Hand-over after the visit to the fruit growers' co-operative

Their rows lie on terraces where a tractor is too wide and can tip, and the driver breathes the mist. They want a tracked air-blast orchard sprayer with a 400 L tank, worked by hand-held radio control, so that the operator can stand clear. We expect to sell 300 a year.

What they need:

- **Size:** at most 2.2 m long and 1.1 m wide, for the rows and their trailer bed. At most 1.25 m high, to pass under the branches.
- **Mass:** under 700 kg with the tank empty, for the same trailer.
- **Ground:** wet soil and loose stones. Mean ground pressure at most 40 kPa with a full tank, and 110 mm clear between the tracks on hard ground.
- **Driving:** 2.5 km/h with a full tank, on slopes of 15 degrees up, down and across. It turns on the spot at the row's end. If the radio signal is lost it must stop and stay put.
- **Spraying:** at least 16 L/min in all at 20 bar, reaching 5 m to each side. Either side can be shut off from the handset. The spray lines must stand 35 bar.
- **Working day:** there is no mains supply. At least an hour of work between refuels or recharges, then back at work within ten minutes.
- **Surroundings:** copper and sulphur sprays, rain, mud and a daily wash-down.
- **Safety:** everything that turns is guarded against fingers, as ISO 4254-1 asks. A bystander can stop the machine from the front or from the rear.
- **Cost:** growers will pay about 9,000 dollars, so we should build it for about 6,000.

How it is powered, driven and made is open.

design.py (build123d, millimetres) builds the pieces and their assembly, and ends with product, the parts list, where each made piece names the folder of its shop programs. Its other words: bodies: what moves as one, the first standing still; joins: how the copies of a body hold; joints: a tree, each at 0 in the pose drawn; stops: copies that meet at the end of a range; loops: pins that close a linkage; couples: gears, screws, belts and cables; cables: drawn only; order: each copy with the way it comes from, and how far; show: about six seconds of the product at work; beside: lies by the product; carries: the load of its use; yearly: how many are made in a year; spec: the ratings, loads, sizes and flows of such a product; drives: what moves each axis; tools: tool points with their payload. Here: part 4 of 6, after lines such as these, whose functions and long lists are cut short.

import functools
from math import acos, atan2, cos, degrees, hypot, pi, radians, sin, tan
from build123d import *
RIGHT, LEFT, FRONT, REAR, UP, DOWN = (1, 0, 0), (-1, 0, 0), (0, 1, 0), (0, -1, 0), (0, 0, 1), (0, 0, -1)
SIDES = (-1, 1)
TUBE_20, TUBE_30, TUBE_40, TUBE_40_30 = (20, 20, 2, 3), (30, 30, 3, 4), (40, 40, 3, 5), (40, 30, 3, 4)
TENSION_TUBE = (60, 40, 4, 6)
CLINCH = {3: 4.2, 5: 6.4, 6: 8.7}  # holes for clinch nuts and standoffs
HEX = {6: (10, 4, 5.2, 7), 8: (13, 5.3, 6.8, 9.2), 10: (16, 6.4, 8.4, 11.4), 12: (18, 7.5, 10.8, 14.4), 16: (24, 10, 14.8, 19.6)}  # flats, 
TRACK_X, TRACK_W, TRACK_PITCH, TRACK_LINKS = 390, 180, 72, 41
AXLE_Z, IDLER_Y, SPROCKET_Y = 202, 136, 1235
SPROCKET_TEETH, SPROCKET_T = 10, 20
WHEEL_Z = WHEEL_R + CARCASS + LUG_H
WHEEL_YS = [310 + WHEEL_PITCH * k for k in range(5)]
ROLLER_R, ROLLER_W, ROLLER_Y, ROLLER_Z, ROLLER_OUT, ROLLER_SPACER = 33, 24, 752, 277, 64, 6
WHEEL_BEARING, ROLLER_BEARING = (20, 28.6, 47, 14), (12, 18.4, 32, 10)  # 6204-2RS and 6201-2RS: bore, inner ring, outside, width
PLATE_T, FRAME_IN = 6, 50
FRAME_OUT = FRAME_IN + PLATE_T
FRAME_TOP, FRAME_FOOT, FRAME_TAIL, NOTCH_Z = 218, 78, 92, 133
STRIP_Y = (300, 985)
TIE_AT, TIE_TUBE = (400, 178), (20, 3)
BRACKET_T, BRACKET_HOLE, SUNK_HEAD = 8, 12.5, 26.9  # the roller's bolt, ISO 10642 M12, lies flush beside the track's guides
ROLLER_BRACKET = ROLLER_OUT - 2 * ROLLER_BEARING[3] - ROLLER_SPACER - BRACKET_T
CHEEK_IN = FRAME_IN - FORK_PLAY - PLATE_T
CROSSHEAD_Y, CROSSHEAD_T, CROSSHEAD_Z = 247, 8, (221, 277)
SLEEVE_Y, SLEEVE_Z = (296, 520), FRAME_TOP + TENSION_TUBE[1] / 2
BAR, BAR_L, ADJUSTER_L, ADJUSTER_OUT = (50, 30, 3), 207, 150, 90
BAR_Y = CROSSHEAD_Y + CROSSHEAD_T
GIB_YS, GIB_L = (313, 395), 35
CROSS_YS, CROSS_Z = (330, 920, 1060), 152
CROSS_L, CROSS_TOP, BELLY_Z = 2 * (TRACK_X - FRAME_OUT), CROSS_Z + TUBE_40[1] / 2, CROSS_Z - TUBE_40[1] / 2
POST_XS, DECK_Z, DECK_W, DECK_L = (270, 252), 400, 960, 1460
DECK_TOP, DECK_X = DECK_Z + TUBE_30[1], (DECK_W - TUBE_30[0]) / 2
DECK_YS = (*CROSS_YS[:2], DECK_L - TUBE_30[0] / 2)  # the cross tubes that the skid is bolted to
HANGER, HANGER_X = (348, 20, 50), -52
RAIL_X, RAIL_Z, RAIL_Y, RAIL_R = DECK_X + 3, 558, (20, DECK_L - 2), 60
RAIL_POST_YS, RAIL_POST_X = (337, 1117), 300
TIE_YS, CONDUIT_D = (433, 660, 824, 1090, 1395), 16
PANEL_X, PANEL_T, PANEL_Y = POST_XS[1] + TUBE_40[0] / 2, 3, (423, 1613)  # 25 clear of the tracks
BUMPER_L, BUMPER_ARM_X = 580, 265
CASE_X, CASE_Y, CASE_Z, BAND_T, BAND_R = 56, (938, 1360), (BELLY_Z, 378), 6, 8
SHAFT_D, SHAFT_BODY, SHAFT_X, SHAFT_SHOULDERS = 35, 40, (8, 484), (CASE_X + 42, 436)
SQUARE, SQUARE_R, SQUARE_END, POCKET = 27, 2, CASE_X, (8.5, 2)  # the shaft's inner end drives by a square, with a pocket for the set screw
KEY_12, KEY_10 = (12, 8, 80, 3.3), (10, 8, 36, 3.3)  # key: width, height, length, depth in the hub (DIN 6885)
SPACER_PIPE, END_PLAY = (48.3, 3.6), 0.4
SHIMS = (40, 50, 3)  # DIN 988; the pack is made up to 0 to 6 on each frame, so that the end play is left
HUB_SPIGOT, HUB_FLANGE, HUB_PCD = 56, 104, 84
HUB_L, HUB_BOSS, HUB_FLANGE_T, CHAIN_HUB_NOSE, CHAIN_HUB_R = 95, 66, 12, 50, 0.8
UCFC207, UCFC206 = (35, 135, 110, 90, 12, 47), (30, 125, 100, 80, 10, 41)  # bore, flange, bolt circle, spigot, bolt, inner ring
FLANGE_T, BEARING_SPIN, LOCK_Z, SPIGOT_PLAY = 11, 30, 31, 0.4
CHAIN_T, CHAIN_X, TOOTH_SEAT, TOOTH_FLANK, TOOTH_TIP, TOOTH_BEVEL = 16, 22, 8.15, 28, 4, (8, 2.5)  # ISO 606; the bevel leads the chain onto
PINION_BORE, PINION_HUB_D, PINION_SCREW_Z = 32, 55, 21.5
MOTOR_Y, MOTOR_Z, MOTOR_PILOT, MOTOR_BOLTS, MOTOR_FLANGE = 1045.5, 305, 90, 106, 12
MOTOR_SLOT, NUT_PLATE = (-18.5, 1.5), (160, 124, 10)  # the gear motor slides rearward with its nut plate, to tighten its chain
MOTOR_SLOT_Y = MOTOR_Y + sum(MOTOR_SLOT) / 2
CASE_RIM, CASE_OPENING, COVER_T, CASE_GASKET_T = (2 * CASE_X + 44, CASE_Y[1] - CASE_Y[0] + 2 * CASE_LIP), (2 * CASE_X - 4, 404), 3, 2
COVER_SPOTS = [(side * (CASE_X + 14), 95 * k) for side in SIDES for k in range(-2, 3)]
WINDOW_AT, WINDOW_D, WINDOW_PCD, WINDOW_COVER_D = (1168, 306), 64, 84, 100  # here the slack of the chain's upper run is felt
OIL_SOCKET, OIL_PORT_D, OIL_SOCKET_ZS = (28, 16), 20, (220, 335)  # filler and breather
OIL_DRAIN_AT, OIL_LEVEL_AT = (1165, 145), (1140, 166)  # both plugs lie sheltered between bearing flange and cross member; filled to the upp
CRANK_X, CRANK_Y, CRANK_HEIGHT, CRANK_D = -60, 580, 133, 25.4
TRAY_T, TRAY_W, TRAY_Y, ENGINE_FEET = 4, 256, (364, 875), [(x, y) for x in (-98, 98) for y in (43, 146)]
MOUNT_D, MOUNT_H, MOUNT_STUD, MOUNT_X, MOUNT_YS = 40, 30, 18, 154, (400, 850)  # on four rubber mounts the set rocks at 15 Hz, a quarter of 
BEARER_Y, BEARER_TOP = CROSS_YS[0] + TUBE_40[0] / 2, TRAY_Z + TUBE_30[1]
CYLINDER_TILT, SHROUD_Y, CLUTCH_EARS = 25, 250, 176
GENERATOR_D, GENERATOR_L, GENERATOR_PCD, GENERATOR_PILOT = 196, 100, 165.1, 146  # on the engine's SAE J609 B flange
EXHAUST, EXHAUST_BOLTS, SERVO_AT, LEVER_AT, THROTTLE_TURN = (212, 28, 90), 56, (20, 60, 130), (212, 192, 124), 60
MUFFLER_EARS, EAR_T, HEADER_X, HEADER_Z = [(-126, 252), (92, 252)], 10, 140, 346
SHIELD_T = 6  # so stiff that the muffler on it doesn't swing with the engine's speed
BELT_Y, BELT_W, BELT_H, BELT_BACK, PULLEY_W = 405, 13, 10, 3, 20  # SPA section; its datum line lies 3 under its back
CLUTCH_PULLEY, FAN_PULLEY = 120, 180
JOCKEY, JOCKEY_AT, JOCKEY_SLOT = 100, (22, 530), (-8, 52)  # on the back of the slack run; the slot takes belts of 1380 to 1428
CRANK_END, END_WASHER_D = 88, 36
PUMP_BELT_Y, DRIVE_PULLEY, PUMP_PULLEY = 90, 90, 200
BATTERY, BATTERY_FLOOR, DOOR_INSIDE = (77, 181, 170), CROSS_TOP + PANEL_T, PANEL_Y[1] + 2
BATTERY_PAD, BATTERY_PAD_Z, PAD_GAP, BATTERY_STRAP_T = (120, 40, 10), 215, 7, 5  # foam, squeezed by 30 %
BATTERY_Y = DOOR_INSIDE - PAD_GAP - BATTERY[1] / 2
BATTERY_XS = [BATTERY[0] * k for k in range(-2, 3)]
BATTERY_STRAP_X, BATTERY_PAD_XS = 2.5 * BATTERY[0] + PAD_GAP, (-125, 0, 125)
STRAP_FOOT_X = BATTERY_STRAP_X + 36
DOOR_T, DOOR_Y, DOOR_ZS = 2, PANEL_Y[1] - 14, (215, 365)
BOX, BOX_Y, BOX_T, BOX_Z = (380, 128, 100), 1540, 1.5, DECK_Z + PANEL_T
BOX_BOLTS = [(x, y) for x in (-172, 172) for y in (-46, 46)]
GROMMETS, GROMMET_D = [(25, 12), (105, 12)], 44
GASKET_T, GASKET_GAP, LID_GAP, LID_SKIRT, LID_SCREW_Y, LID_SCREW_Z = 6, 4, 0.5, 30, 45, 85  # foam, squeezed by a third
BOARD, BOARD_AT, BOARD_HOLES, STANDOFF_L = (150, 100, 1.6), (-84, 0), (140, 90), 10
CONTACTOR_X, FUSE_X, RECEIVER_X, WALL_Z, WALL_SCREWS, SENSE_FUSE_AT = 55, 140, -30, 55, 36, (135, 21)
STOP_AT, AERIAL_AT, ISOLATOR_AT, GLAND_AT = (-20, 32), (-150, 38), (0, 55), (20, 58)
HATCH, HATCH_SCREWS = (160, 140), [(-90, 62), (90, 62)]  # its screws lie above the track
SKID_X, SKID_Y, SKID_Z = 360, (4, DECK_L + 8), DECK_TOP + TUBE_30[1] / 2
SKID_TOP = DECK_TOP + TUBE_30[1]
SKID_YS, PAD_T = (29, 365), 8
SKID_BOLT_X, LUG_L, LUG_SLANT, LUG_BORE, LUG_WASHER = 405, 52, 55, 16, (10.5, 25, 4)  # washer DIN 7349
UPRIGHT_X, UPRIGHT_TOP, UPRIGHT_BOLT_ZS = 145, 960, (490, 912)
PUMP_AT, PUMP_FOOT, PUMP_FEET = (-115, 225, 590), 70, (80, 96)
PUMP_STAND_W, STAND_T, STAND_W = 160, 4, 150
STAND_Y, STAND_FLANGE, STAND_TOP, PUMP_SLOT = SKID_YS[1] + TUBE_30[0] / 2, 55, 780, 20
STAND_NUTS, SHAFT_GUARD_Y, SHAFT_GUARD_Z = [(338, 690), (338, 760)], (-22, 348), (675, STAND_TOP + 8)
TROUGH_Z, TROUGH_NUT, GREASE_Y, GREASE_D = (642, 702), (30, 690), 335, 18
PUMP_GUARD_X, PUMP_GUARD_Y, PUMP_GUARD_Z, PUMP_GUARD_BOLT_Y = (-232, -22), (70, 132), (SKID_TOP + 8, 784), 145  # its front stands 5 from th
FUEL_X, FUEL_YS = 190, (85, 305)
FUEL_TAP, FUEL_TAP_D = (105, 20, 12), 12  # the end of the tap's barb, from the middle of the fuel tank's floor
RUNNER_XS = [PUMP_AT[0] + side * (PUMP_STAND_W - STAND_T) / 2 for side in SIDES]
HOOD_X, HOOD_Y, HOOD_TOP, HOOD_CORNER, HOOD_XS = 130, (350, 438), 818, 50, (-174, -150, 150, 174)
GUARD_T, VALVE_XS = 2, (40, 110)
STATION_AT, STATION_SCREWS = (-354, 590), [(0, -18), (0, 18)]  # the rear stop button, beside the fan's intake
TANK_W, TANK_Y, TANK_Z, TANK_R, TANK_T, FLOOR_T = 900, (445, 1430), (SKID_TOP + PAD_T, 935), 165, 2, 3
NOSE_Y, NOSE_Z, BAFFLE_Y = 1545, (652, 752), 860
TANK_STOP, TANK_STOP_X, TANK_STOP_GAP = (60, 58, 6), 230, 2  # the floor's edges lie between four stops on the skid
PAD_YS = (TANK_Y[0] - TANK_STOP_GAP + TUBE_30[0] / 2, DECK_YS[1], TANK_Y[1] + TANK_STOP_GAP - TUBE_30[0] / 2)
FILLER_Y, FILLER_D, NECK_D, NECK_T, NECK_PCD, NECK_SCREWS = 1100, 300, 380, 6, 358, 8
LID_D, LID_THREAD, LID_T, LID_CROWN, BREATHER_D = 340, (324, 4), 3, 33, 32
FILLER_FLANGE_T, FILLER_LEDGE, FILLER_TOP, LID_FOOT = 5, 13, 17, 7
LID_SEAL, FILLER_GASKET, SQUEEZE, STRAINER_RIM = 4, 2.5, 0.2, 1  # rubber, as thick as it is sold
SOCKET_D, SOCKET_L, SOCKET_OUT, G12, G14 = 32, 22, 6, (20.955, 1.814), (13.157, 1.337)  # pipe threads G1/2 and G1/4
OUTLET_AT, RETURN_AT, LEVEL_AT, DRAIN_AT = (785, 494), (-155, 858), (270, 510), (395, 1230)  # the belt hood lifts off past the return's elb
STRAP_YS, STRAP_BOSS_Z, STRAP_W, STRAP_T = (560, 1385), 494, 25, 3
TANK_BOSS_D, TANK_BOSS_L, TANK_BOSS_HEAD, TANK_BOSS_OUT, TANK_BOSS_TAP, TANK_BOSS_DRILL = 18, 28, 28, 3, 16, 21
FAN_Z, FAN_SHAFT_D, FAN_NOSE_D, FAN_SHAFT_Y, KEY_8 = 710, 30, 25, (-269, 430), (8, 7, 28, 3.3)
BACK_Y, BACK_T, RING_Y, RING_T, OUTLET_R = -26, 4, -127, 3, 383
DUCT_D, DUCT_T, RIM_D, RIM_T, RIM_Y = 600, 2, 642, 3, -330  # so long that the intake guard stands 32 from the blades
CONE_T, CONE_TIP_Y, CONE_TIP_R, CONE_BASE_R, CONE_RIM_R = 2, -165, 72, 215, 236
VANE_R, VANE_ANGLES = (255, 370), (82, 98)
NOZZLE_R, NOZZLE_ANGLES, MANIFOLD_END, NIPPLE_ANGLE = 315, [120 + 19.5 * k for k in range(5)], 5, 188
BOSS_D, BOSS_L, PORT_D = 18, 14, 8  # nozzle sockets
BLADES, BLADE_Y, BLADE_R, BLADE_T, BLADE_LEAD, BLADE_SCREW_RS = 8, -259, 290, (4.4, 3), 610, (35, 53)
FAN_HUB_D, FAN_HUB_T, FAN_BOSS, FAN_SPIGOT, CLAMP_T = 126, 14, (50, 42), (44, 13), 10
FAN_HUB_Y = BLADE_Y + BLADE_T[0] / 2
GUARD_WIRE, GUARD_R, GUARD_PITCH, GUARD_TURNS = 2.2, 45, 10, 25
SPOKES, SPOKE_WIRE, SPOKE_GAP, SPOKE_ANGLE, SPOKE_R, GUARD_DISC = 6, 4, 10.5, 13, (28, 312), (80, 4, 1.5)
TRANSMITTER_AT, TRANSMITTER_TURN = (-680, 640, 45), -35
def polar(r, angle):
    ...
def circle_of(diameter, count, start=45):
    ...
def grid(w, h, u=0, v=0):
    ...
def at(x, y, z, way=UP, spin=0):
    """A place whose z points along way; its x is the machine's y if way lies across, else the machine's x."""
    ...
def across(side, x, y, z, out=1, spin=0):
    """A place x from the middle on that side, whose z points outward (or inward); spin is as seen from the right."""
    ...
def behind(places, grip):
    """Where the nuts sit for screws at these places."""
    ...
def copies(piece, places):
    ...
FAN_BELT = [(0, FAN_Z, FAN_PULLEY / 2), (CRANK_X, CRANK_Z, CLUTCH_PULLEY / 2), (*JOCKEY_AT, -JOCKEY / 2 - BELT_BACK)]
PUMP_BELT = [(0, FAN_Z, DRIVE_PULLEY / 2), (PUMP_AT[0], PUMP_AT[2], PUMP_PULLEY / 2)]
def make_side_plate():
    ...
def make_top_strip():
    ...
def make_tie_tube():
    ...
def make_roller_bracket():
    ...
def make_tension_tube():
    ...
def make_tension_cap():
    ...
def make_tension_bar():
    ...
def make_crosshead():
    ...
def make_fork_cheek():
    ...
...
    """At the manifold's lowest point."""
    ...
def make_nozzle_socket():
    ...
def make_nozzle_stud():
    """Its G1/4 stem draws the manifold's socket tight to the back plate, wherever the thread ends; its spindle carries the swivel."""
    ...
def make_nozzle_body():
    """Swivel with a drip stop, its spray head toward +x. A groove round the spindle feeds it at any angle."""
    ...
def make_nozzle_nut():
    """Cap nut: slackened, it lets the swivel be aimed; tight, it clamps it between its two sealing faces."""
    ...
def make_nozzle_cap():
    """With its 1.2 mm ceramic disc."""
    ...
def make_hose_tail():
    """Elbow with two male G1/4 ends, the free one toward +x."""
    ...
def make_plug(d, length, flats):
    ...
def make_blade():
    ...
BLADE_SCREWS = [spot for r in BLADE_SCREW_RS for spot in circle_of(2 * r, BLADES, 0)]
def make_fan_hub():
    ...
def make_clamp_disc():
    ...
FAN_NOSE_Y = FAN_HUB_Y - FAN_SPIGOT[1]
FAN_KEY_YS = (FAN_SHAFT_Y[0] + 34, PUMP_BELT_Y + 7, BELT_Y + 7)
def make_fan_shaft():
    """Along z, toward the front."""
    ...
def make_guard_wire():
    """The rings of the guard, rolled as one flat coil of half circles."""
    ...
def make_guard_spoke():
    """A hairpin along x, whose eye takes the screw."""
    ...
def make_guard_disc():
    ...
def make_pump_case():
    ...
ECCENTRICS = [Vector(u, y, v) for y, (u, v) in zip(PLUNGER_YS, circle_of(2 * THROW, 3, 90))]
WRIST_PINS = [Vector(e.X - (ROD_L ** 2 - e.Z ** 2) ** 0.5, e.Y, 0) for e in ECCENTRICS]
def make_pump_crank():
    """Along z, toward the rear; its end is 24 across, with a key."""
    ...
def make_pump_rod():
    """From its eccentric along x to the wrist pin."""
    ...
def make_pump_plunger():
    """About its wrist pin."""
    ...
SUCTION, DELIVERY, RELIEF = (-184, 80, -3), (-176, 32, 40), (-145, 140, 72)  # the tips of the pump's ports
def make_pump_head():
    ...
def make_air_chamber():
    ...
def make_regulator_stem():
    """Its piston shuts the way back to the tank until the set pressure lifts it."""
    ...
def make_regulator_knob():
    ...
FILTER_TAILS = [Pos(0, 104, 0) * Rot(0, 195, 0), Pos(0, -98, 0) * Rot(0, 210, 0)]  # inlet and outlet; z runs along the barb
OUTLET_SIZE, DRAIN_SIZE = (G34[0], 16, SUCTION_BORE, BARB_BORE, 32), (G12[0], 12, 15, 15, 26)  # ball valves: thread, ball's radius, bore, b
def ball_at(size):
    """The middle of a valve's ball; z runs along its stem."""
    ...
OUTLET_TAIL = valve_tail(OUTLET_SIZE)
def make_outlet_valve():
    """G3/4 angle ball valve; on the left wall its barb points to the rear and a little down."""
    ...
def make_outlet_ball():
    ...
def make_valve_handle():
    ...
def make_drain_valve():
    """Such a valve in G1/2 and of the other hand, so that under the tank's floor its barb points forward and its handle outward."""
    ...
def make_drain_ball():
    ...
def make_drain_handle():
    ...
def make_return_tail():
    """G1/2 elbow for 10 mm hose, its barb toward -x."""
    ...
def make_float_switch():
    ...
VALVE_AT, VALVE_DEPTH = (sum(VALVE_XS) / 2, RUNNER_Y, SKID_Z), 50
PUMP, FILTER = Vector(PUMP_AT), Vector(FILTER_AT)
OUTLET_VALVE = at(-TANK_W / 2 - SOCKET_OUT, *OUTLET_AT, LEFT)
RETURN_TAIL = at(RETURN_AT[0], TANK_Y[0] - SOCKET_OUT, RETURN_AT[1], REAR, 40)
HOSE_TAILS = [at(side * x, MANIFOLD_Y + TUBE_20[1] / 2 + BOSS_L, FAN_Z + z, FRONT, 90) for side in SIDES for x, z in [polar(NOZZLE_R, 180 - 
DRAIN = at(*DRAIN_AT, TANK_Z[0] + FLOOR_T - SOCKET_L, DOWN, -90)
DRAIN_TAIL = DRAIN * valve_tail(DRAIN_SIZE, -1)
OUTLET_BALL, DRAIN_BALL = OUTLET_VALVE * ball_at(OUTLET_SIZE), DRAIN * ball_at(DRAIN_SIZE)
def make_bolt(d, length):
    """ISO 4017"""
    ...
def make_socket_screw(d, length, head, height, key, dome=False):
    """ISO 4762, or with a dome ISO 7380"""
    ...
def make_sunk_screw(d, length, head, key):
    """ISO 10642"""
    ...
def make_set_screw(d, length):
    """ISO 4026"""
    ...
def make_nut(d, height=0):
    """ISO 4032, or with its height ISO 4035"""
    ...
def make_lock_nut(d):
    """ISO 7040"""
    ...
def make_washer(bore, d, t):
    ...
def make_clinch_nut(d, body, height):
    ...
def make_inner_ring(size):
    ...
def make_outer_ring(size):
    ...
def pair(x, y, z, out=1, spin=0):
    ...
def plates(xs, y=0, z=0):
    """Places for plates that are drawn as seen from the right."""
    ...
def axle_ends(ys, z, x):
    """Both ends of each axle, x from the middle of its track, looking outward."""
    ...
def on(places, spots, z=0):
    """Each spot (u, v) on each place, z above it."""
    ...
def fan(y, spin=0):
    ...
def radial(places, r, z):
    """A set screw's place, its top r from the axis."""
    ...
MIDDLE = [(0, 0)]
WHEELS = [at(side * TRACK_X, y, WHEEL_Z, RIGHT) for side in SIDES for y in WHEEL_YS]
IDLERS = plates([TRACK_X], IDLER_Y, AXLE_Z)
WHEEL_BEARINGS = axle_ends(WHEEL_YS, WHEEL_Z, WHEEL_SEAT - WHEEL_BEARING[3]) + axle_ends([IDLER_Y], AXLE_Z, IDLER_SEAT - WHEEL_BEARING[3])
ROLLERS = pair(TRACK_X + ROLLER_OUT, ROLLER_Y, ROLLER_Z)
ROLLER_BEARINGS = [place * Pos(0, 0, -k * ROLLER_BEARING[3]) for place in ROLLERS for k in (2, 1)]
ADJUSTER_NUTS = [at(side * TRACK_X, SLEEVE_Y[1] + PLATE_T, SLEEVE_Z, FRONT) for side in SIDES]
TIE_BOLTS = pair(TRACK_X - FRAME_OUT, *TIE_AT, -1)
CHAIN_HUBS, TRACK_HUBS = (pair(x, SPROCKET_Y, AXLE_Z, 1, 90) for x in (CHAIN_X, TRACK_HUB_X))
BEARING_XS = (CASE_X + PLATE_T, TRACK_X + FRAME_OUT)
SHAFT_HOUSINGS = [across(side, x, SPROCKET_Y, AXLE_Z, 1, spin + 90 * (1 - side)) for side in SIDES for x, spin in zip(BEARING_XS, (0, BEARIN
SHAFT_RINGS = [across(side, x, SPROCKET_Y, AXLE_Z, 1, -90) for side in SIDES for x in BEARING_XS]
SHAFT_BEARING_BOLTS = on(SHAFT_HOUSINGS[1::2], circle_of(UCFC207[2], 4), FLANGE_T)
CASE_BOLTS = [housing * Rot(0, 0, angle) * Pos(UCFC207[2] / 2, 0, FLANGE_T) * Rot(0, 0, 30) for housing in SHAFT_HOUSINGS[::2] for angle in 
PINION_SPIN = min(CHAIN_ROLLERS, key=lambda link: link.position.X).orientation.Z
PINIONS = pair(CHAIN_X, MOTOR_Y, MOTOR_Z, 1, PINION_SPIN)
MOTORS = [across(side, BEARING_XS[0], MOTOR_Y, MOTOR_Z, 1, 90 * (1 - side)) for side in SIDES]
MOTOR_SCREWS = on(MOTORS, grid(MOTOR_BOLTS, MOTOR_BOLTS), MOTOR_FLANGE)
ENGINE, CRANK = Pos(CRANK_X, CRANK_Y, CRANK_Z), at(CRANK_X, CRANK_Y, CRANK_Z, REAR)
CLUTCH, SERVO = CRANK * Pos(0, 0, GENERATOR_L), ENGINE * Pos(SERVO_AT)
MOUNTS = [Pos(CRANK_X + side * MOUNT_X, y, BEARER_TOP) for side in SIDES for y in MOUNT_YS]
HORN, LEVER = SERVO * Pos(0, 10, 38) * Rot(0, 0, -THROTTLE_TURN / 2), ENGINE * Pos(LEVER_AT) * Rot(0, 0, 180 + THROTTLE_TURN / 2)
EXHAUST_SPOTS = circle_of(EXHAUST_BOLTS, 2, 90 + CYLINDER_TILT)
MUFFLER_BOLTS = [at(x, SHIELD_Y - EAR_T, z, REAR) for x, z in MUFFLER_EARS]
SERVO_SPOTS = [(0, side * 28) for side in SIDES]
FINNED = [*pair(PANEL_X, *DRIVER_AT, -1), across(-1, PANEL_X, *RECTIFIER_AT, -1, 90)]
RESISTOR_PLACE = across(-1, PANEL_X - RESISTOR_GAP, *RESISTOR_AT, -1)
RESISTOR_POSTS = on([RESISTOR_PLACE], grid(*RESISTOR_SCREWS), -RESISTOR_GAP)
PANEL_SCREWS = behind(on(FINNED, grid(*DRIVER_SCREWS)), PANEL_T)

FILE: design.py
BATTERIES = [Pos(x, BATTERY_Y, BATTERY_FLOOR) for x in BATTERY_XS]
BATTERY_BOLTS = [at(side * STRAP_FOOT_X, BATTERY_Y, BATTERY_FLOOR - PANEL_T, DOWN) for side in SIDES]
BATTERY_PADS = [*[at(x, DOOR_INSIDE, BATTERY_PAD_Z, REAR) for x in BATTERY_PAD_XS], *[at(x, BATTERY_Y, BATTERY_FLOOR + BATTERY[2] + PAD_GAP, DOWN) for x in BATTERY_PAD_XS],
                *pair(BATTERY_STRAP_X, BATTERY_Y, BATTERY_FLOOR + BATTERY[2] / 2, -1, 90)]
CONTROL_BOX = Pos(0, BOX_Y, BOX_Z)
BOX_SCREWS = on([CONTROL_BOX], BOX_BOLTS, BOX_T)
WALL_PLACES = [CONTROL_BOX * at(x, BOX_T - BOX[1] / 2, z, FRONT) for x, z in WALL_UNITS]
WALL_SPOTS = [(side * WALL_SCREWS / 2, 0) for side in SIDES]
LID_PLACES = [CONTROL_BOX * across(side, BOX[0] / 2 + LID_GAP + BOX_T, *spot) for side in SIDES for spot in LID_SCREWS]
STOP, AERIAL = (CONTROL_BOX * Pos(*spot, LID_TOP) for spot in (STOP_AT, AERIAL_AT))
ISOLATOR, GLAND = CONTROL_BOX * at(BOX[0] / 2, *ISOLATOR_AT, RIGHT), CONTROL_BOX * at(-BOX[0] / 2, *GLAND_AT, LEFT)
HATCH_PLACES = [across(side, PANEL_X + PANEL_T + DOOR_T, MOTOR_SLOT_Y + u, MOTOR_Z + v) for side in SIDES for u, v in HATCH_SCREWS]
CASE_TOP, CASE_SEAL = Pos(0, sum(CASE_Y) / 2, CASE_Z[1] + PLATE_T), CASE_GASKET_T * (1 - SQUEEZE)
WINDOWS = pair(CASE_X + PLATE_T, *WINDOW_AT)
CASE_SCREWS = on([CASE_TOP], COVER_SPOTS, CASE_SEAL + COVER_T) + on(WINDOWS, WINDOW_SPOTS, CASE_SEAL + COVER_T)
OIL_PORTS = [at(0, CASE_Y[1] + OIL_SOCKET[1], z, FRONT) for z in OIL_SOCKET_ZS]
OIL_DRAINS, OIL_LEVELS = (pair(CASE_X + PLATE_T, *spot) for spot in (OIL_DRAIN_AT, OIL_LEVEL_AT))
DOOR_SCREWS = [across(side, PANEL_X + PANEL_T + DOOR_T, DOOR_Y, z) for side in SIDES for z in DOOR_ZS]
SKID_BOLTS = [at(side * SKID_BOLT_X, y, DECK_Z, DOWN) for side in SIDES for y in DECK_YS]
SKID_GRIP = TUBE_30[1] + TUBE_30[2]
TANK_STOPS = [at(side * TANK_STOP_X, y + way[1] * TANK_STOP_GAP, DECK_TOP + 2 + TANK_STOP[1] / 2, way) for y, way in zip(TANK_Y, (REAR, FRONT)) for side in SIDES]
STATION = at(STATION_AT[0], RING_Y - RING_T, STATION_AT[1], REAR)
HOUSING_BOLTS = [at(x, BACK_Y + TUBE_40[0], FAN_Z + z, FRONT) for x, z in UPRIGHT_BOLTS]
FAN_BEARINGS = [fan(CONE_TIP_Y), fan(STAND_Y - STAND_T)]
FAN_BEARING_BOLTS = on(FAN_BEARINGS[:1], circle_of(UCFC206[2], 4), FLANGE_T) + on([at(0, STAND_Y, FAN_Z, FRONT)], circle_of(UCFC206[2], 4))
SHAFT_ENDS = [CLUTCH * Pos(0, 0, CRANK_END + 1), fan(FAN_NOSE_Y)]
PULLEYS = [at(0, BELT_Y, FAN_Z, FRONT), at(0, PUMP_BELT_Y, FAN_Z, FRONT), at(PUMP_AT[0], PUMP_BELT_Y, PUMP_AT[2], FRONT)]
JOCKEY_PLACE = at(JOCKEY_AT[0], BELT_Y, JOCKEY_AT[1], FRONT)
MANIFOLDS = [fan(MANIFOLD_Y, a) for a in (MANIFOLD_MID, 180 - MANIFOLD_MID)]
MANIFOLD_TOPS, MANIFOLD_FEET = ([m * Rot(0, 0, up * side * MANIFOLD_SPAN / 2) * Pos(NOZZLE_R, 0, 0) * Rot(-90 * up * side, 0, 0) for m, side in zip(MANIFOLDS, SIDES)] for up in (1, -1))
NOZZLES = [fan(BACK_Y - BACK_T, a) * Pos(NOZZLE_R, 0, 0) for a in NOZZLE_SPOTS]
NOZZLE_SOCKETS = [m * Pos(*polar(NOZZLE_R, a), z) for m in MANIFOLDS for a, z in
                  [(a - MANIFOLD_MID, TUBE_20[1] / 2) for a in NOZZLE_ANGLES] + [(a, -TUBE_20[1] / 2 - BOSS_L) for a in NIPPLE_ANGLES]]
GUARD_SCREWS = on([fan(RIM_Y - SPOKE_WIRE)], GUARD_BOLTS, 1.6)
PUMP_BOLTS = on([at(*PUMP_AT[:2], PUMP_AT[2] - PUMP_FOOT - STAND_T, DOWN)], grid(*PUMP_FEET))
FUEL_TANK = Pos((FUEL_X + SKID_X) / 2, sum(FUEL_YS) / 2, SKID_TOP)
FUEL_OUTLET = FUEL_TANK.position + Vector(FUEL_TAP)
FUEL_BOLTS = [Pos(x, y, SKID_TOP + 3) for x in (FUEL_X, SKID_X) for y in FUEL_YS]
HOOD_FEET = [Pos(x, SKID_YS[1], SKID_TOP) for x in HOOD_XS]
HOOD_BOLTS = on(HOOD_FEET[:2], MIDDLE, 2 * GUARD_T) + on(HOOD_FEET[2:], MIDDLE, GUARD_T)
PUMP_GUARD_FEET = [Pos(x, PUMP_GUARD_BOLT_Y, SKID_TOP) for x in RUNNER_XS]
VALVE_SCREWS = [at(x, RUNNER_Y + VALVE_DEPTH, SKID_Z, FRONT) for x in VALVE_XS]
SHAFT_GUARD_SCREWS, TROUGH_SCREWS = ([across(side, STAND_W / 2 + GUARD_T, *spot) for side in SIDES for spot in spots] for spots in (STAND_NUTS, [TROUGH_NUT]))
LEVEL_SWITCH = at(LEVEL_AT[0], TANK_Y[0] - SOCKET_OUT, LEVEL_AT[1], REAR)
SUCTION_CLIPS = [OUTLET_VALVE * OUTLET_TAIL * Pos(0, 0, 36), *[Pos(FILTER) * tail * Pos(0, 0, 28) for tail in FILTER_TAILS], at(*(PUMP + Vector(SUCTION) - Vector(0, 11, 0)), FRONT, 90),
                 DRAIN_TAIL * Pos(0, 0, 36)]
RETURN_CLIPS = [at(*(PUMP + Vector(RELIEF) - Vector(0, 10, 0)), FRONT, -90), RETURN_TAIL * at(-25, 0, 20, LEFT)]
DRAIN_SHUT = DRAIN_BALL * Rot(0, 0, -90) * ball_at(DRAIN_SIZE).inverse()
LID = Pos(0, FILLER_Y, TANK_Z[1] + NECK_T + FILLER_GASKET * (1 - SQUEEZE))

BREATHER = LID * Pos(0, 0, LID_CROWN + LID_T)
TANK_BOSSES = [across(side, TANK_W / 2 + TANK_BOSS_OUT, y, STRAP_BOSS_Z) for side in SIDES for y in STRAP_YS]
STRAP_BOLTS = [across(side, DECK_W / 2 + STRAP_T, y, STRAP_BOLT_Z) for side in SIDES for y in STRAP_YS]
TAPPED_SLEEVES = [*on(STRAP_BOLTS, MIDDLE, -STRAP_T), *[Pos(x, y, SKID_TOP) for x in (-SKID_X, SKID_X, FUEL_X) for y in FUEL_YS],
                  *HOOD_FEET, *on(VALVE_SCREWS, MIDDLE, -VALVE_DEPTH), *PUMP_GUARD_FEET, *MOUNTS]
TRANSMITTER = Pos(TRANSMITTER_AT) * Rot(0, 0, TRANSMITTER_TURN) * Rot(90, 0, 0)

if __name__ == "__main__":
    m6, m8, m10, m12, m16 = (make_lock_nut(d) for d in (6, 8, 10, 12, 16))
    assembly = Compound(children=[
        *copies(make_side_plate(), plates([TRACK_X + e * (FRAME_IN + PLATE_T / 2) for e in SIDES])),  # Side plate
        *copies(make_top_strip(), [Pos(side * TRACK_X, sum(STRIP_Y) / 2, FRAME_TOP - PLATE_T) for side in SIDES]),  # Top strip
        *copies(make_tie_tube(), pair(TRACK_X - FRAME_IN, *TIE_AT)),  # Tie tube
        *copies(make_bolt(12, 130), TIE_BOLTS),  # Tie bolt
        *copies(m12, behind(TIE_BOLTS, 2 * FRAME_OUT)),  # Tie nut
        *copies(make_roller_bracket(), [across(side, TRACK_X + ROLLER_BRACKET, ROLLER_Y, ROLLER_Z, 1, 90 * (1 - side)) for side in SIDES]),  # Roller bracket
        *copies(make_tension_tube(), [at(side * TRACK_X, SLEEVE_Y[0], SLEEVE_Z, FRONT) for side in SIDES]),  # Tension tube
        *copies(make_tension_cap(), on(ADJUSTER_NUTS, MIDDLE, -PLATE_T)),  # Tension cap
        *copies(make_nut(16), ADJUSTER_NUTS),  # Adjuster nut
        *copies(make_nut(16, 8), on(ADJUSTER_NUTS, MIDDLE, HEX[16][2])),  # Adjuster lock nut
        *copies(make_bolt(16, ADJUSTER_L), [at(side * TRACK_X, BAR_Y + BAR_L + ADJUSTER_L, SLEEVE_Z, FRONT) for side in SIDES]),  # Adjuster screw
        *copies(make_nut(12), [across(side, TRACK_X + TENSION_TUBE[0] / 2, y, SLEEVE_Z, 1, 30) for side in SIDES for y in GIB_YS]),  # Gib nut
        *copies(make_nut(12, 6), [across(side, TRACK_X + TENSION_TUBE[0] / 2 + HEX[12][2], y, SLEEVE_Z) for side in SIDES for y in GIB_YS]),  # Gib lock nut
        *copies(make_bolt(12, GIB_L), [across(side, TRACK_X + BAR[0] / 2 + 0.2 + GIB_L, y, SLEEVE_Z, 1, 30) for side in SIDES for y in GIB_YS]),  # Gib screw
        *copies(make_tension_bar(), [at(side * TRACK_X, BAR_Y, SLEEVE_Z, FRONT) for side in SIDES]),  # Tension bar
        *copies(make_crosshead(), [at(side * TRACK_X, CROSSHEAD_Y, sum(CROSSHEAD_Z) / 2, FRONT) for side in SIDES]),  # Crosshead
        *copies(make_fork_cheek(), plates([TRACK_X + e * (CHEEK_IN + PLATE_T / 2) for e in SIDES])),  # Fork cheek
        *copies(make_road_wheel(), WHEELS),  # Road wheel
        *copies(make_idler(), IDLERS),  # Idler
        *copies(make_wheel_axle(), WHEELS),  # Wheel axle
        *copies(make_idler_axle(), [place * Rot(0, 0, 90) for place in IDLERS]),  # Idler axle
        *copies(make_inner_ring(WHEEL_BEARING), WHEEL_BEARINGS),  # Wheel bearing inner
        *copies(make_outer_ring(WHEEL_BEARING), WHEEL_BEARINGS),  # Wheel bearing outer
        *copies(make_dirt_collar(), on(WHEEL_BEARINGS, MIDDLE, WHEEL_BEARING[3])),  # Dirt collar
        *copies(make_washer(17, 30, 3), axle_ends(WHEEL_YS, WHEEL_Z, FRAME_OUT)),  # Wheel washer
        *copies(m16, axle_ends(WHEEL_YS, WHEEL_Z, FRAME_OUT + 3)),  # Wheel nut
        *copies(make_washer(17, 30, 3), axle_ends([IDLER_Y], AXLE_Z, FRAME_OUT)),  # Idler washer
        *copies(m16, axle_ends([IDLER_Y], AXLE_Z, FRAME_OUT + 3)),  # Idler nut
        *copies(make_carrier_roller(), ROLLERS),  # Carrier roller
        *copies(make_inner_ring(ROLLER_BEARING), ROLLER_BEARINGS),  # Roller bearing inner
        *copies(make_outer_ring(ROLLER_BEARING), ROLLER_BEARINGS),  # Roller bearing outer
        *copies(make_roller_spacer(), pair(TRACK_X + ROLLER_BRACKET + BRACKET_T, ROLLER_Y, ROLLER_Z)),  # Roller spacer
        *copies(make_sunk_screw(12, 50, 26.88, 8), pair(TRACK_X + ROLLER_BRACKET, ROLLER_Y, ROLLER_Z, -1)),  # Roller bolt
        *copies(m12, ROLLERS),  # Roller nut
        *copies(make_track(), plates([TRACK_X])),  # Track

        *copies(make_cross_member(), [at(-CROSS_L / 2, y, CROSS_Z, RIGHT) for y in CROSS_YS]),  # Cross member
        *copies(make_post(), [Pos(side * x, y, CROSS_TOP) for side in SIDES for x, y in zip(POST_XS, CROSS_YS)]),  # Post
        *copies(make_deck_side(), [at(side * DECK_X, 0, STRAP_BOLT_Z, FRONT) for side in SIDES]),  # Deck side
        *copies(make_deck_cross(), [at(-DECK_CROSS_L / 2, y, STRAP_BOLT_Z, RIGHT) for y in DECK_YS]),  # Deck cross tube
        at(-DECK_CROSS_L / 2, TUBE_30[0] / 2, STRAP_BOLT_Z, RIGHT) * make_deck_end(),  # Deck end tube-1
        *copies(make_tapped_sleeve(), on(TAPPED_SLEEVES, MIDDLE, -TUBE_30[1])),  # Tapped sleeve
        *copies(make_cable_hanger(), [Pos(HANGER_X, y, DECK_Z) for y in DECK_YS[1:]]),  # Cable hanger
        *copies(make_engine_bearer(), [at(CRANK_X + side * MOUNT_X, BEARER_Y, BEARER_TOP - TUBE_30[1] / 2, FRONT) for side in SIDES]),  # Engine bearer
        *copies(make_short_sleeve(), behind(SKID_BOLTS, 0)),  # Short sleeve
        *copies(make_side_rail(), [Pos(side * RAIL_X, 0, 0) for side in SIDES]),  # Side rail
        at(TUBE_20[0] / 2 - RAIL_X, RAIL_Y[1] - TUBE_20[0] / 2, RAIL_Z, RIGHT) * make_front_rail(),  # Front rail-1
        *copies(make_rail_post(), [Pos(side * x, y, DECK_TOP) for side in SIDES for x, y in [(RAIL_X, y) for y in RAIL_POST_YS] + [(RAIL_POST_X, RAIL_Y[1] - TUBE_20[0] / 2)]]),  # Rail post
        at(-PANEL_X - PANEL_T / 2, 0, 0, RIGHT) * make_side_panel(),  # Side panel-1
        at(PANEL_X + PANEL_T / 2, 0, 0, RIGHT) * make_right_panel(),  # Right panel-1
        *copies(make_motor_hatch(), [at(side * (PANEL_X + PANEL_T + DOOR_T / 2) - DOOR_T / 2, MOTOR_SLOT_Y, MOTOR_Z, RIGHT) for side in SIDES]),  # Motor hatch
        make_battery_tray(),  # Battery tray-1
        Pos(0, BOX_Y, DECK_Z) * make_shelf(),  # Shelf-1
        *copies(make_bumper_arm(), [at(side * BUMPER_ARM_X, BUMPER_ARM_Y[0], CROSS_Z, FRONT, 90) for side in SIDES]),  # Bumper arm
        at(-BUMPER_L / 2, BUMPER_ARM_Y[1] + TUBE_40[0] / 2, CROSS_Z, RIGHT) * make_bumper(),  # Bumper-1

        *copies(make_case_plate(), plates([CASE_X + PLATE_T / 2])),  # Case plate
        *copies(make_nut(12), behind(CASE_BOLTS, FLANGE_T + PLATE_T)),  # Case nut
        make_case_band(),  # Case band-1
        CASE_TOP * Pos(0, 0, -PLATE_T) * make_case_rim(),  # Case rim-1
        CASE_TOP * make_case_gasket(),  # Case gasket-1
        CASE_TOP * Pos(0, 0, CASE_SEAL) * make_case_cover(),  # Case cover-1
        *copies(make_inspection_gasket(), WINDOWS),  # Inspection gasket
        *copies(make_inspection_cover(), on(WINDOWS, MIDDLE, CASE_SEAL)),  # Inspection cover
        *copies(make_bolt(6, 12), CASE_SCREWS),  # Case screw
        *copies(make_oil_socket(), on(OIL_PORTS, MIDDLE, -OIL_SOCKET[1])),  # Oil socket
        OIL_PORTS[0] * make_plug(G12[0], 12, 24),  # Oil filler plug-1
        OIL_PORTS[1] * make_case_breather(),  # Case breather-1
        *copies(make_plug(G14[0], 8, 17), OIL_DRAINS),  # Oil drain plug
        *copies(make_plug(G14[0], 8, 17), OIL_LEVELS),  # Oil level plug
        *copies(make_clinch_nut(6, 11, 4), behind(TROUGH_SCREWS, 2 * GUARD_T) + behind(DOOR_SCREWS, DOOR_T + PANEL_T) + behind(SHAFT_GUARD_SCREWS, GUARD_T + STAND_T)),  # Clinch nut M6
        *copies(make_bolt(6, 12), TROUGH_SCREWS + DOOR_SCREWS + SHAFT_GUARD_SCREWS),  # Cover screw
        *copies(make_half_shaft(), pair(0, SPROCKET_Y, AXLE_Z, 1, 90)),  # Half shaft
        *copies(make_shaft_spacer(), pair(SHAFT_SHOULDERS[0] + END_PLAY, SPROCKET_Y, AXLE_Z)),  # Shaft spacer
        *copies(make_washer(*SHIMS), on(TRACK_HUBS, MIDDLE, -SHIMS[2])),  # Shaft shims
        *copies(make_drive_hub(), TRACK_HUBS),  # Drive hub
        *copies(make_key(SHAFT_BODY, KEY_12), pair(TRACK_KEY_X, SPROCKET_Y, AXLE_Z, 1, 90)),  # Hub key
        *copies(make_set_screw(8, 10), radial(CHAIN_HUBS, SQUARE_FLAT - POCKET[1] + 10, POCKET_X - CHAIN_X) + radial(TRACK_HUBS, HUB_BOSS / 2, HUB_SCREW_Z)),  # Hub set screw
        *copies(make_chain_wheel(), CHAIN_HUBS),  # Chain wheel
        *copies(make_track_sprocket(), plates([TRACK_X], SPROCKET_Y, AXLE_Z)),  # Track sprocket
        *copies(make_bolt(10, 30), on(TRACK_HUBS, circle_of(HUB_PCD, 4), HUB_SEAT + SPROCKET_T)),  # Sprocket bolt
        *copies(make_flange_housing(UCFC207), SHAFT_HOUSINGS),  # Shaft bearing housing
        *copies(make_flange_ring(UCFC207), SHAFT_RINGS),  # Shaft bearing ring
        *copies(make_bolt(12, 30), CASE_BOLTS),  # Case bolt
        *copies(make_bolt(12, 35), SHAFT_BEARING_BOLTS),  # Shaft bearing bolt
        *copies(m12, behind(SHAFT_BEARING_BOLTS, FLANGE_T + PLATE_T)),  # Shaft bearing nut
        *copies(make_set_screw(6, 6), radial(SHAFT_RINGS, -(SHAFT_D - SLIP) / 2 - 6, LOCK_Z) + radial(FAN_BEARINGS, -(FAN_SHAFT_D - SLIP) / 2 - 6, LOCK_Z) + radial(PINIONS, PINION_BORE / 2 + 9, PINION_SCREW_Z)),  # Set screw M6
        *copies(make_gearhead_case(), MOTORS),  # Gearhead case
        *copies(make_planet_carrier(), pair(BEARING_XS[0], MOTOR_Y, MOTOR_Z, 1, PINION_SPIN)),  # Planet carrier
        *copies(make_motor_stator(), MOTORS),  # Motor stator
        *copies(make_motor_rotor(), MOTORS),  # Motor rotor
        *copies(make_hall_board(), MOTORS),  # Hall board
        *copies(make_motor_brake(), MOTORS),  # Motor brake
        *copies(make_socket_screw(8, 30, 13, 8, 6), MOTOR_SCREWS),  # Motor screw
        *copies(make_nut_plate(), on(MOTORS, MIDDLE, -PLATE_T - NUT_PLATE[2] / 2)),  # Nut plate
        *copies(make_pinion(), PINIONS),  # Pinion
        *copies(make_chain(), plates([CHAIN_X])),  # Chain

        *copies(make_mount_rubber(), MOUNTS),  # Mount rubber
        *copies(make_mount_stud(), [end for place in MOUNTS for end in (place * Rot(180, 0, 0), place * Pos(0, 0, MOUNT_H))]),  # Mount stud
        *copies(m8, on(MOUNTS, MIDDLE, MOUNT_H + TRAY_T)),  # Mount nut
        ENGINE * Pos(0, 0, -CRANK_HEIGHT - TRAY_T) * make_engine_tray(),  # Engine tray-1
        at(0, TRAY_Y[0], 0, REAR) * make_heat_shield(),  # Heat shield-1
        *copies(make_nut(8), behind(MUFFLER_BOLTS, EAR_T + SHIELD_T)),  # Muffler nut
        ENGINE * make_engine(),  # Engine-1
        CRANK * make_crankshaft(),  # Crankshaft-1
        *copies(make_bolt(10, 20), [ENGINE * at(x, y, -CRANK_HEIGHT - TRAY_T, DOWN) for x, y in ENGINE_FEET]),  # Engine bolt
        CRANK * make_generator_stator(),  # Generator stator-1
        CRANK * make_generator_rotor(),  # Generator rotor-1
        *copies(make_socket_screw(8, 120, 13, 8, 6), on([CLUTCH], circle_of(GENERATOR_PCD, 4))),  # Generator screw
        CLUTCH * make_clutch_field(),  # Clutch field-1
        CLUTCH * make_clutch_pulley(),  # Clutch pulley-1
        *copies(make_socket_screw(8, 20, 13, 8, 6), on([CLUTCH], circle_of(CLUTCH_EARS, 2, 0), 4) + on([ENGINE * at(*EXHAUST, REAR)], EXHAUST_SPOTS, 6)),  # Engine screw
        *copies(make_end_washer(), SHAFT_ENDS),  # End washer
        SHAFT_ENDS[0] * Pos(0, 0, PLATE_T) * make_bolt(10, 130),  # Crank bolt-1
        SHAFT_ENDS[1] * Pos(0, 0, PLATE_T) * make_bolt(10, 25),  # End bolt-1
        make_muffler(),  # Muffler-1
        *copies(make_washer(8.4, 16, 1.6), MUFFLER_BOLTS),  # Washer M8
        *copies(make_bolt(8, 25), on(MUFFLER_BOLTS, MIDDLE, 1.6)),  # Muffler bolt
        SERVO * make_servo_case(),  # Throttle servo-1
        HORN * make_servo_horn(),  # Throttle horn-1
        LEVER * make_servo_horn(),  # Throttle lever-1
        *copies(make_socket_screw(4, 12, 7, 4, 3), on([SERVO], SERVO_SPOTS, 3)),  # Servo screw
        FUEL_TANK * make_fuel_tank(),  # Fuel tank-1
        *copies(make_bolt(8, 16), FUEL_BOLTS),  # Fuel tank bolt

        *copies(make_finned_unit(), FINNED[:2]),  # Motor driver
        FINNED[2] * make_finned_unit(),  # Rectifier-1
        RESISTOR_PLACE * make_brake_resistor(),  # Brake resistor-1
        *copies(make_resistor_post(), RESISTOR_POSTS),  # Resistor post
        *copies(make_socket_screw(6, 12, 10.5, 3.3, 4, True), behind(RESISTOR_POSTS, PANEL_T)),  # Resistor screw
        *copies(make_socket_screw(5, 12, 9.5, 2.75, 3, True), PANEL_SCREWS),  # Driver screw
        *copies(make_battery(), BATTERIES[1:]),  # Traction battery
        BATTERIES[0] * make_battery(),  # Starter battery-1
        BATTERIES[2] * make_battery_strap(),  # Battery strap-1
        *copies(make_bolt(8, 20), BATTERY_BOLTS),  # Battery bolt
        *copies(m8, behind(BATTERY_BOLTS, PANEL_T + BATTERY_STRAP_T)),  # Battery nut
        make_battery_door(),  # Battery door-1
        *copies(make_battery_pad(), BATTERY_PADS),  # Battery pad
        CONTROL_BOX * make_control_box(),  # Control box-1
        CONTROL_BOX * at(0, 0, LID_TOP, DOWN) * make_box_lid(),  # Box lid-1
        CONTROL_BOX * Pos(0, 0, BOX[2] + GASKET_GAP - GASKET_T) * make_lid_gasket(),  # Lid gasket-1
        *copies(make_socket_screw(5, 10, 9.5, 2.75, 3, True), LID_PLACES + HATCH_PLACES),  # Lid screw
        *copies(make_clinch_nut(5, 8.7, 2), behind(LID_PLACES, 2 * BOX_T + LID_GAP) + behind(HATCH_PLACES, DOOR_T + PANEL_T)),  # Clinch nut M5
        *copies(make_bolt(6, 16), BOX_SCREWS),  # Box bolt
        *copies(m6, behind(BOX_SCREWS, BOX_T + PANEL_T)),  # Box nut

        *copies(make_washer(3, CLINCH[3], STANDOFF_L), on([CONTROL_BOX], grid(*BOARD_HOLES, *BOARD_AT))),  # Standoff
        CONTROL_BOX * Pos(*BOARD_AT, STANDOFF_L) * make_control_board(),  # Control board-1
        *copies(make_socket_screw(3, 6, 5.5, 3, 2.5), on([CONTROL_BOX], grid(*BOARD_HOLES, *BOARD_AT), STANDOFF_L + BOARD[2])),  # Board screw
        WALL_PLACES[0] * make_wall_unit(56, 50, 40, 8),  # Contactor-1
        WALL_PLACES[1] * make_wall_unit(60, 30, 26, 8),  # Fuse holder-1
        WALL_PLACES[2] * make_wall_unit(50, 28, 16, 3),  # Receiver-1
        WALL_PLACES[3] * make_wall_unit(50, 18, 16, 3),  # Sense fuse holder-1
        *copies(make_socket_screw(4, 10, 7.6, 2.2, 2.5, True), behind(on(WALL_PLACES, WALL_SPOTS), BOX_T)),  # Wall screw
        STOP * make_stop_button(),  # Stop button-1
        ISOLATOR * make_isolator(),  # Isolator-1
        *copies(make_panel_nut(22), [*behind([STOP], BOX_T), ISOLATOR]),  # Panel nut M22
        AERIAL * make_aerial(),  # Aerial-1
        *copies(make_panel_nut(12), behind([AERIAL], BOX_T)),  # Aerial nut
        GLAND * make_gland(),  # Conduit gland-1
        *copies(make_panel_nut(25), behind([GLAND], BOX_T)),  # Gland nut
        CONTROL_BOX * Pos(*GROMMETS[0]) * make_grommet(),  # Grommet-1
        CONTROL_BOX * Pos(*GROMMETS[1]) * make_power_grommet(),  # Power grommet-1
        *copies(make_cable_tie(), [at(-RAIL_X, y, RAIL_Z, REAR) for y in TIE_YS]),  # Cable tie

        *copies(make_skid_rail(), [at(side * SKID_X, SKID_Y[0], SKID_Z, FRONT) for side in SIDES]),  # Skid rail
        at(-SKID_CROSS_L / 2, SKID_YS[0], SKID_Z, RIGHT) * make_skid_rear(),  # Skid rear tube-1
        at(-SKID_CROSS_L / 2, SKID_YS[1], SKID_Z, RIGHT) * make_skid_middle(),  # Skid middle tube-1
        *copies(make_skid_cross(), [at(-SKID_CROSS_L / 2, y, SKID_Z, RIGHT) for y in PAD_YS]),  # Skid cross tube
        *copies(make_skid_runner(), [at(x, RUNNER_Y, SKID_Z, FRONT) for x in RUNNER_XS]),  # Skid runner
        at(FUEL_X, RUNNER_Y, SKID_Z, FRONT) * make_fuel_runner(),  # Fuel runner-1
        *copies(make_upright(), [Pos(side * UPRIGHT_X, UPRIGHT_Y, DECK_TOP) for side in SIDES]),  # Upright
        *copies(make_long_sleeve(), on(HOUSING_BOLTS, MIDDLE, -TUBE_40[0])),  # Long sleeve
        make_bearing_stand(),  # Bearing stand-1
        Pos(*PUMP_AT[:2], SKID_TOP) * make_pump_stand(),  # Pump stand-1
        make_filter_bracket(),  # Filter bracket-1
        *copies(make_skid_lug(), [across(side, SKID_X + TUBE_30[0] / 2, y, SKID_Z, 1, 90 * (1 - side)) for side in SIDES for y in DECK_YS]),  # Skid lug
        *copies(make_bolt(10, 60), SKID_BOLTS),  # Skid bolt
        *copies(make_washer(*LUG_WASHER), behind(SKID_BOLTS, SKID_GRIP)),  # Skid washer
        *copies(m10, behind(SKID_BOLTS, SKID_GRIP + LUG_WASHER[2])),  # Skid nut
        *copies(make_tank_pad(), [Pos(0, y, SKID_TOP) for y in PAD_YS]),  # Tank pad
        *copies(make_tank_stop(), TANK_STOPS),  # Tank stop
        STATION * make_stop_station(),  # Stop station-1
        STATION * make_station_button(),  # Station button-1
        *copies(make_bolt(6, 12), behind(on([STATION], STATION_SCREWS), RING_T)),  # Station screw
        make_belt_hood(),  # Belt hood-1
        at(0, HOOD_Y[0], 0, REAR) * make_hood_back(),  # Hood back-1
        make_belt_shield(),  # Belt shield-1
        *copies(make_bolt(8, 16), HOOD_BOLTS),  # Hood bolt
        make_shaft_guard(),  # Shaft guard-1
        Pos(0, GREASE_Y, SHAFT_GUARD_Z[1]) * make_grease_plug(),  # Grease plug-1
        make_shaft_trough(),  # Shaft trough-1
        make_belt_pan(),  # Belt pan-1
        make_pump_guard(),  # Pump guard-1
        make_pump_guard_back(),  # Pump guard back-1
        *copies(make_bolt(8, 16), on(PUMP_GUARD_FEET, MIDDLE, GUARD_T)),  # Pump guard bolt

        make_tank_shell(),  # Tank shell-1
        at(0, TANK_Y[0] + TANK_T, 0, REAR) * make_tank_rear(),  # Tank rear-1
        make_tank_front(),  # Tank front-1
        Pos(0, sum(TANK_Y) / 2, TANK_Z[0]) * make_tank_floor(),  # Tank floor-1
        at(0, OUTLET_AT[0], TANK_Z[0], DOWN) * make_sump(),  # Sump-1
        at(0, BAFFLE_Y, 0, REAR) * make_tank_baffle(),  # Tank baffle-1
        Pos(0, FILLER_Y, TANK_Z[1]) * make_filler_neck(),  # Filler neck-1
        OUTLET_VALVE * make_outlet_socket(),  # Outlet socket-1
        *copies(make_tank_socket(), [RETURN_TAIL, LEVEL_SWITCH, DRAIN]),  # Tank socket
        DRAIN * make_drain_valve(),  # Drain valve-1
        DRAIN_SHUT * make_drain_ball(),  # Drain ball-1
        DRAIN_SHUT * make_drain_handle(),  # Drain handle-1
        Pos(-PICKUP_L, *OUTLET_AT) * make_pickup_pipe(),  # Pickup pipe-1
        Pos(RETURN_TAIL.position + Vector(0, SOCKET_L, 0)) * make_agitator(),  # Agitator pipe-1
        LID * Pos(0, 0, -FILLER_GASKET) * make_filler_gasket(),  # Filler gasket-1
        LID * make_filler_ring(),  # Filler ring-1
        *copies(make_socket_screw(6, 12, 10.5, 3.3, 4, True), on([LID], NECK_HOLES, FILLER_FLANGE_T)),  # Filler screw
        LID * Pos(0, 0, FILLER_LEDGE) * make_strainer(),  # Strainer-1
        LID * make_tank_lid(),  # Tank lid-1
        LID * Pos(0, 0, LID_UNDER - LID_SEAL) * make_lid_seal(),  # Lid seal-1
        BREATHER * make_breather(),  # Breather-1
        *copies(make_panel_nut(BREATHER_D), behind([BREATHER], LID_T)),  # Breather nut
        *copies(make_tank_boss(), TANK_BOSSES),  # Tank boss
        *copies(make_tank_strap(), [at(0, y, 0, UP, 90 * (1 - side)) for side in SIDES for y in STRAP_YS]),  # Tank strap
        *copies(make_bolt(8, 16), STRAP_BOLTS),  # Strap bolt
        *copies(make_bolt(8, 16), on(TANK_BOSSES, MIDDLE, STRAP_T)),  # Tank screw
        OUTLET_VALVE * make_outlet_valve(),  # Outlet valve-1
        OUTLET_VALVE * make_outlet_ball(),  # Outlet ball-1
        OUTLET_VALVE * make_valve_handle(),  # Outlet handle-1
        RETURN_TAIL * make_return_tail(),  # Return elbow-1
        LEVEL_SWITCH * make_float_switch(),  # Float switch-1

        fan(BACK_Y) * make_back_plate(),  # Back plate-1
        fan(RING_Y) * make_ring_plate(),  # Ring plate-1
        fan(BACK_Y - BACK_T) * make_outlet_floor(),  # Outlet floor-1
        *copies(make_outlet_vane(), [fan(RING_Y + OUTLET_GAP / 2, a) * Pos(sum(VANE_R) / 2, RING_T / 2, 0) * Rot(90, 0, 0) for a in VANE_ANGLES]),  # Outlet vane
        fan(BACK_Y - BACK_T) * make_cone(),  # Cone-1
        fan(RING_Y - RING_T) * make_duct_flange(),  # Duct flange-1
        fan(RING_Y - RING_T - RIM_T, -90) * make_duct(),  # Duct-1
        fan(RIM_Y + RIM_T) * make_duct_rim(),  # Duct rim-1
        *copies(make_bolt(10, 55), HOUSING_BOLTS),  # Housing bolt
        *copies(make_nut(10), behind(HOUSING_BOLTS, TUBE_40[0] + BACK_T) + behind(FAN_BEARING_BOLTS[:4], FLANGE_T + CONE_T)),  # Housing nut
        *copies(make_flange_housing(UCFC206), FAN_BEARINGS),  # Fan bearing housing
        *copies(make_flange_ring(UCFC206), FAN_BEARINGS),  # Fan bearing ring
        *copies(make_bolt(10, 25), FAN_BEARING_BOLTS[:4]),  # Cone bolt
        *copies(make_bolt(10, 30), FAN_BEARING_BOLTS[4:]),  # Fan bearing bolt
        *copies(m10, behind(FAN_BEARING_BOLTS[4:], FLANGE_T + STAND_T)),  # Fan bearing nut
        at(0, 0, FAN_Z, FRONT) * make_fan_shaft(),  # Fan shaft-1
        *copies(make_key(FAN_SHAFT_D, KEY_8), [at(x, y, FAN_Z, FRONT) for x, y in zip(((FAN_NOSE_D - FAN_SHAFT_D) / 2, 0, 0), FAN_KEY_YS)]),  # Fan key
        fan(FAN_HUB_Y) * make_fan_hub(),  # Fan hub-1
        *copies(make_blade(), [fan(BLADE_Y, 360 * k / BLADES) for k in range(BLADES)]),  # Blade
        fan(BLADE_Y - BLADE_T[0] / 2) * make_clamp_disc(),  # Clamp disc-1
        *copies(make_socket_screw(6, 25, 10, 6, 5), on([fan(BLADE_Y - BLADE_T[0] / 2)], BLADE_SCREWS, CLAMP_T)),  # Blade screw
        fan(RIM_Y + GUARD_WIRE / 2, SPOKE_ANGLE - 3) * make_guard_wire(),  # Guard wire-1
        *copies(make_guard_spoke(), [fan(RIM_Y - SPOKE_WIRE / 2, SPOKE_ANGLE + 360 * k / SPOKES) for k in range(SPOKES)]),  # Guard spoke
        fan(RIM_Y - SPOKE_WIRE) * make_guard_disc(),  # Guard disc-1
        *copies(make_washer(6.4, 12, 1.6), on(GUARD_SCREWS, MIDDLE, -1.6)),  # Guard washer
        *copies(make_socket_screw(6, 20, 10.5, 3.3, 4, True), GUARD_SCREWS),  # Guard screw
        *copies(m6, behind(GUARD_SCREWS, 1.6 + SPOKE_WIRE + RIM_T)),  # Guard nut
        PULLEYS[0] * make_pulley(FAN_PULLEY, FAN_SHAFT_D),  # Fan pulley-1
        PULLEYS[1] * make_pulley(DRIVE_PULLEY, FAN_SHAFT_D),  # Drive pulley-1
        PULLEYS[2] * make_pulley(PUMP_PULLEY, 24),  # Pump pulley-1
        *copies(make_set_screw(8, 8), radial(PULLEYS[:2], FAN_SHAFT_D / 2 + 11, 17) + radial(PULLEYS[2:], 23, 17)),  # Pulley set screw
        JOCKEY_PLACE * make_jockey_pulley(),  # Jockey pulley-1
        JOCKEY_PLACE * make_jockey_sleeve(),  # Jockey sleeve-1
        JOCKEY_PLACE * Pos(0, 0, 12) * make_bolt(12, 60),  # Jockey bolt-1
        *copies(make_washer(13, 24, 2.5), behind([JOCKEY_PLACE], JOCKEY_FOOT + STAND_T)),  # Jockey washer
        *copies(m12, behind([JOCKEY_PLACE], JOCKEY_FOOT + STAND_T + 2.5)),  # Jockey nut
        at(0, BELT_Y, 0, REAR) * make_belt(FAN_BELT),  # Fan belt-1
        at(0, PUMP_BELT_Y, 0, REAR) * make_belt(PUMP_BELT),  # Pump belt-1

        *copies(make_manifold(), MANIFOLDS),  # Manifold
        *copies(make_manifold_cap(), MANIFOLD_TOPS),  # Manifold cap
        *copies(make_drain_socket(), MANIFOLD_FEET),  # Drain socket
        *copies(make_nozzle_socket(), NOZZLE_SOCKETS),  # Nozzle socket
        *copies(make_nozzle_stud(), NOZZLES),  # Nozzle stud
        *copies(make_nozzle_body(), NOZZLES),  # Nozzle body
        *copies(make_nozzle_nut(), NOZZLES),  # Nozzle nut
        *copies(make_nozzle_cap(), NOZZLES),  # Nozzle cap
        *copies(make_hose_tail(), HOSE_TAILS),  # Hose elbow
        *copies(make_plug(G14[0], 10, 17), behind([NOZZLE_SOCKETS[5], NOZZLE_SOCKETS[13]], 0) + on(MANIFOLD_FEET, MIDDLE, BOSS_L)),  # Manifold plug
        Pos(PUMP) * make_pump_case(),  # Pump crankcase-1
        at(*PUMP_AT, REAR) * make_pump_crank(),  # Pump crank-1
        *copies(make_pump_rod(), [Plane(PUMP + e, x_dir=w - e, z_dir=REAR).location for e, w in zip(ECCENTRICS, WRIST_PINS)]),  # Pump rod
        *copies(make_pump_plunger(), [Pos(PUMP + w) for w in WRIST_PINS]),  # Pump plunger
        Pos(PUMP) * make_pump_head(),  # Pump head-1
        Pos(PUMP) * make_air_chamber(),  # Air chamber-1
        Pos(PUMP) * make_regulator_stem(),  # Regulator stem-1
        Pos(PUMP) * make_regulator_knob(),  # Regulator knob-1
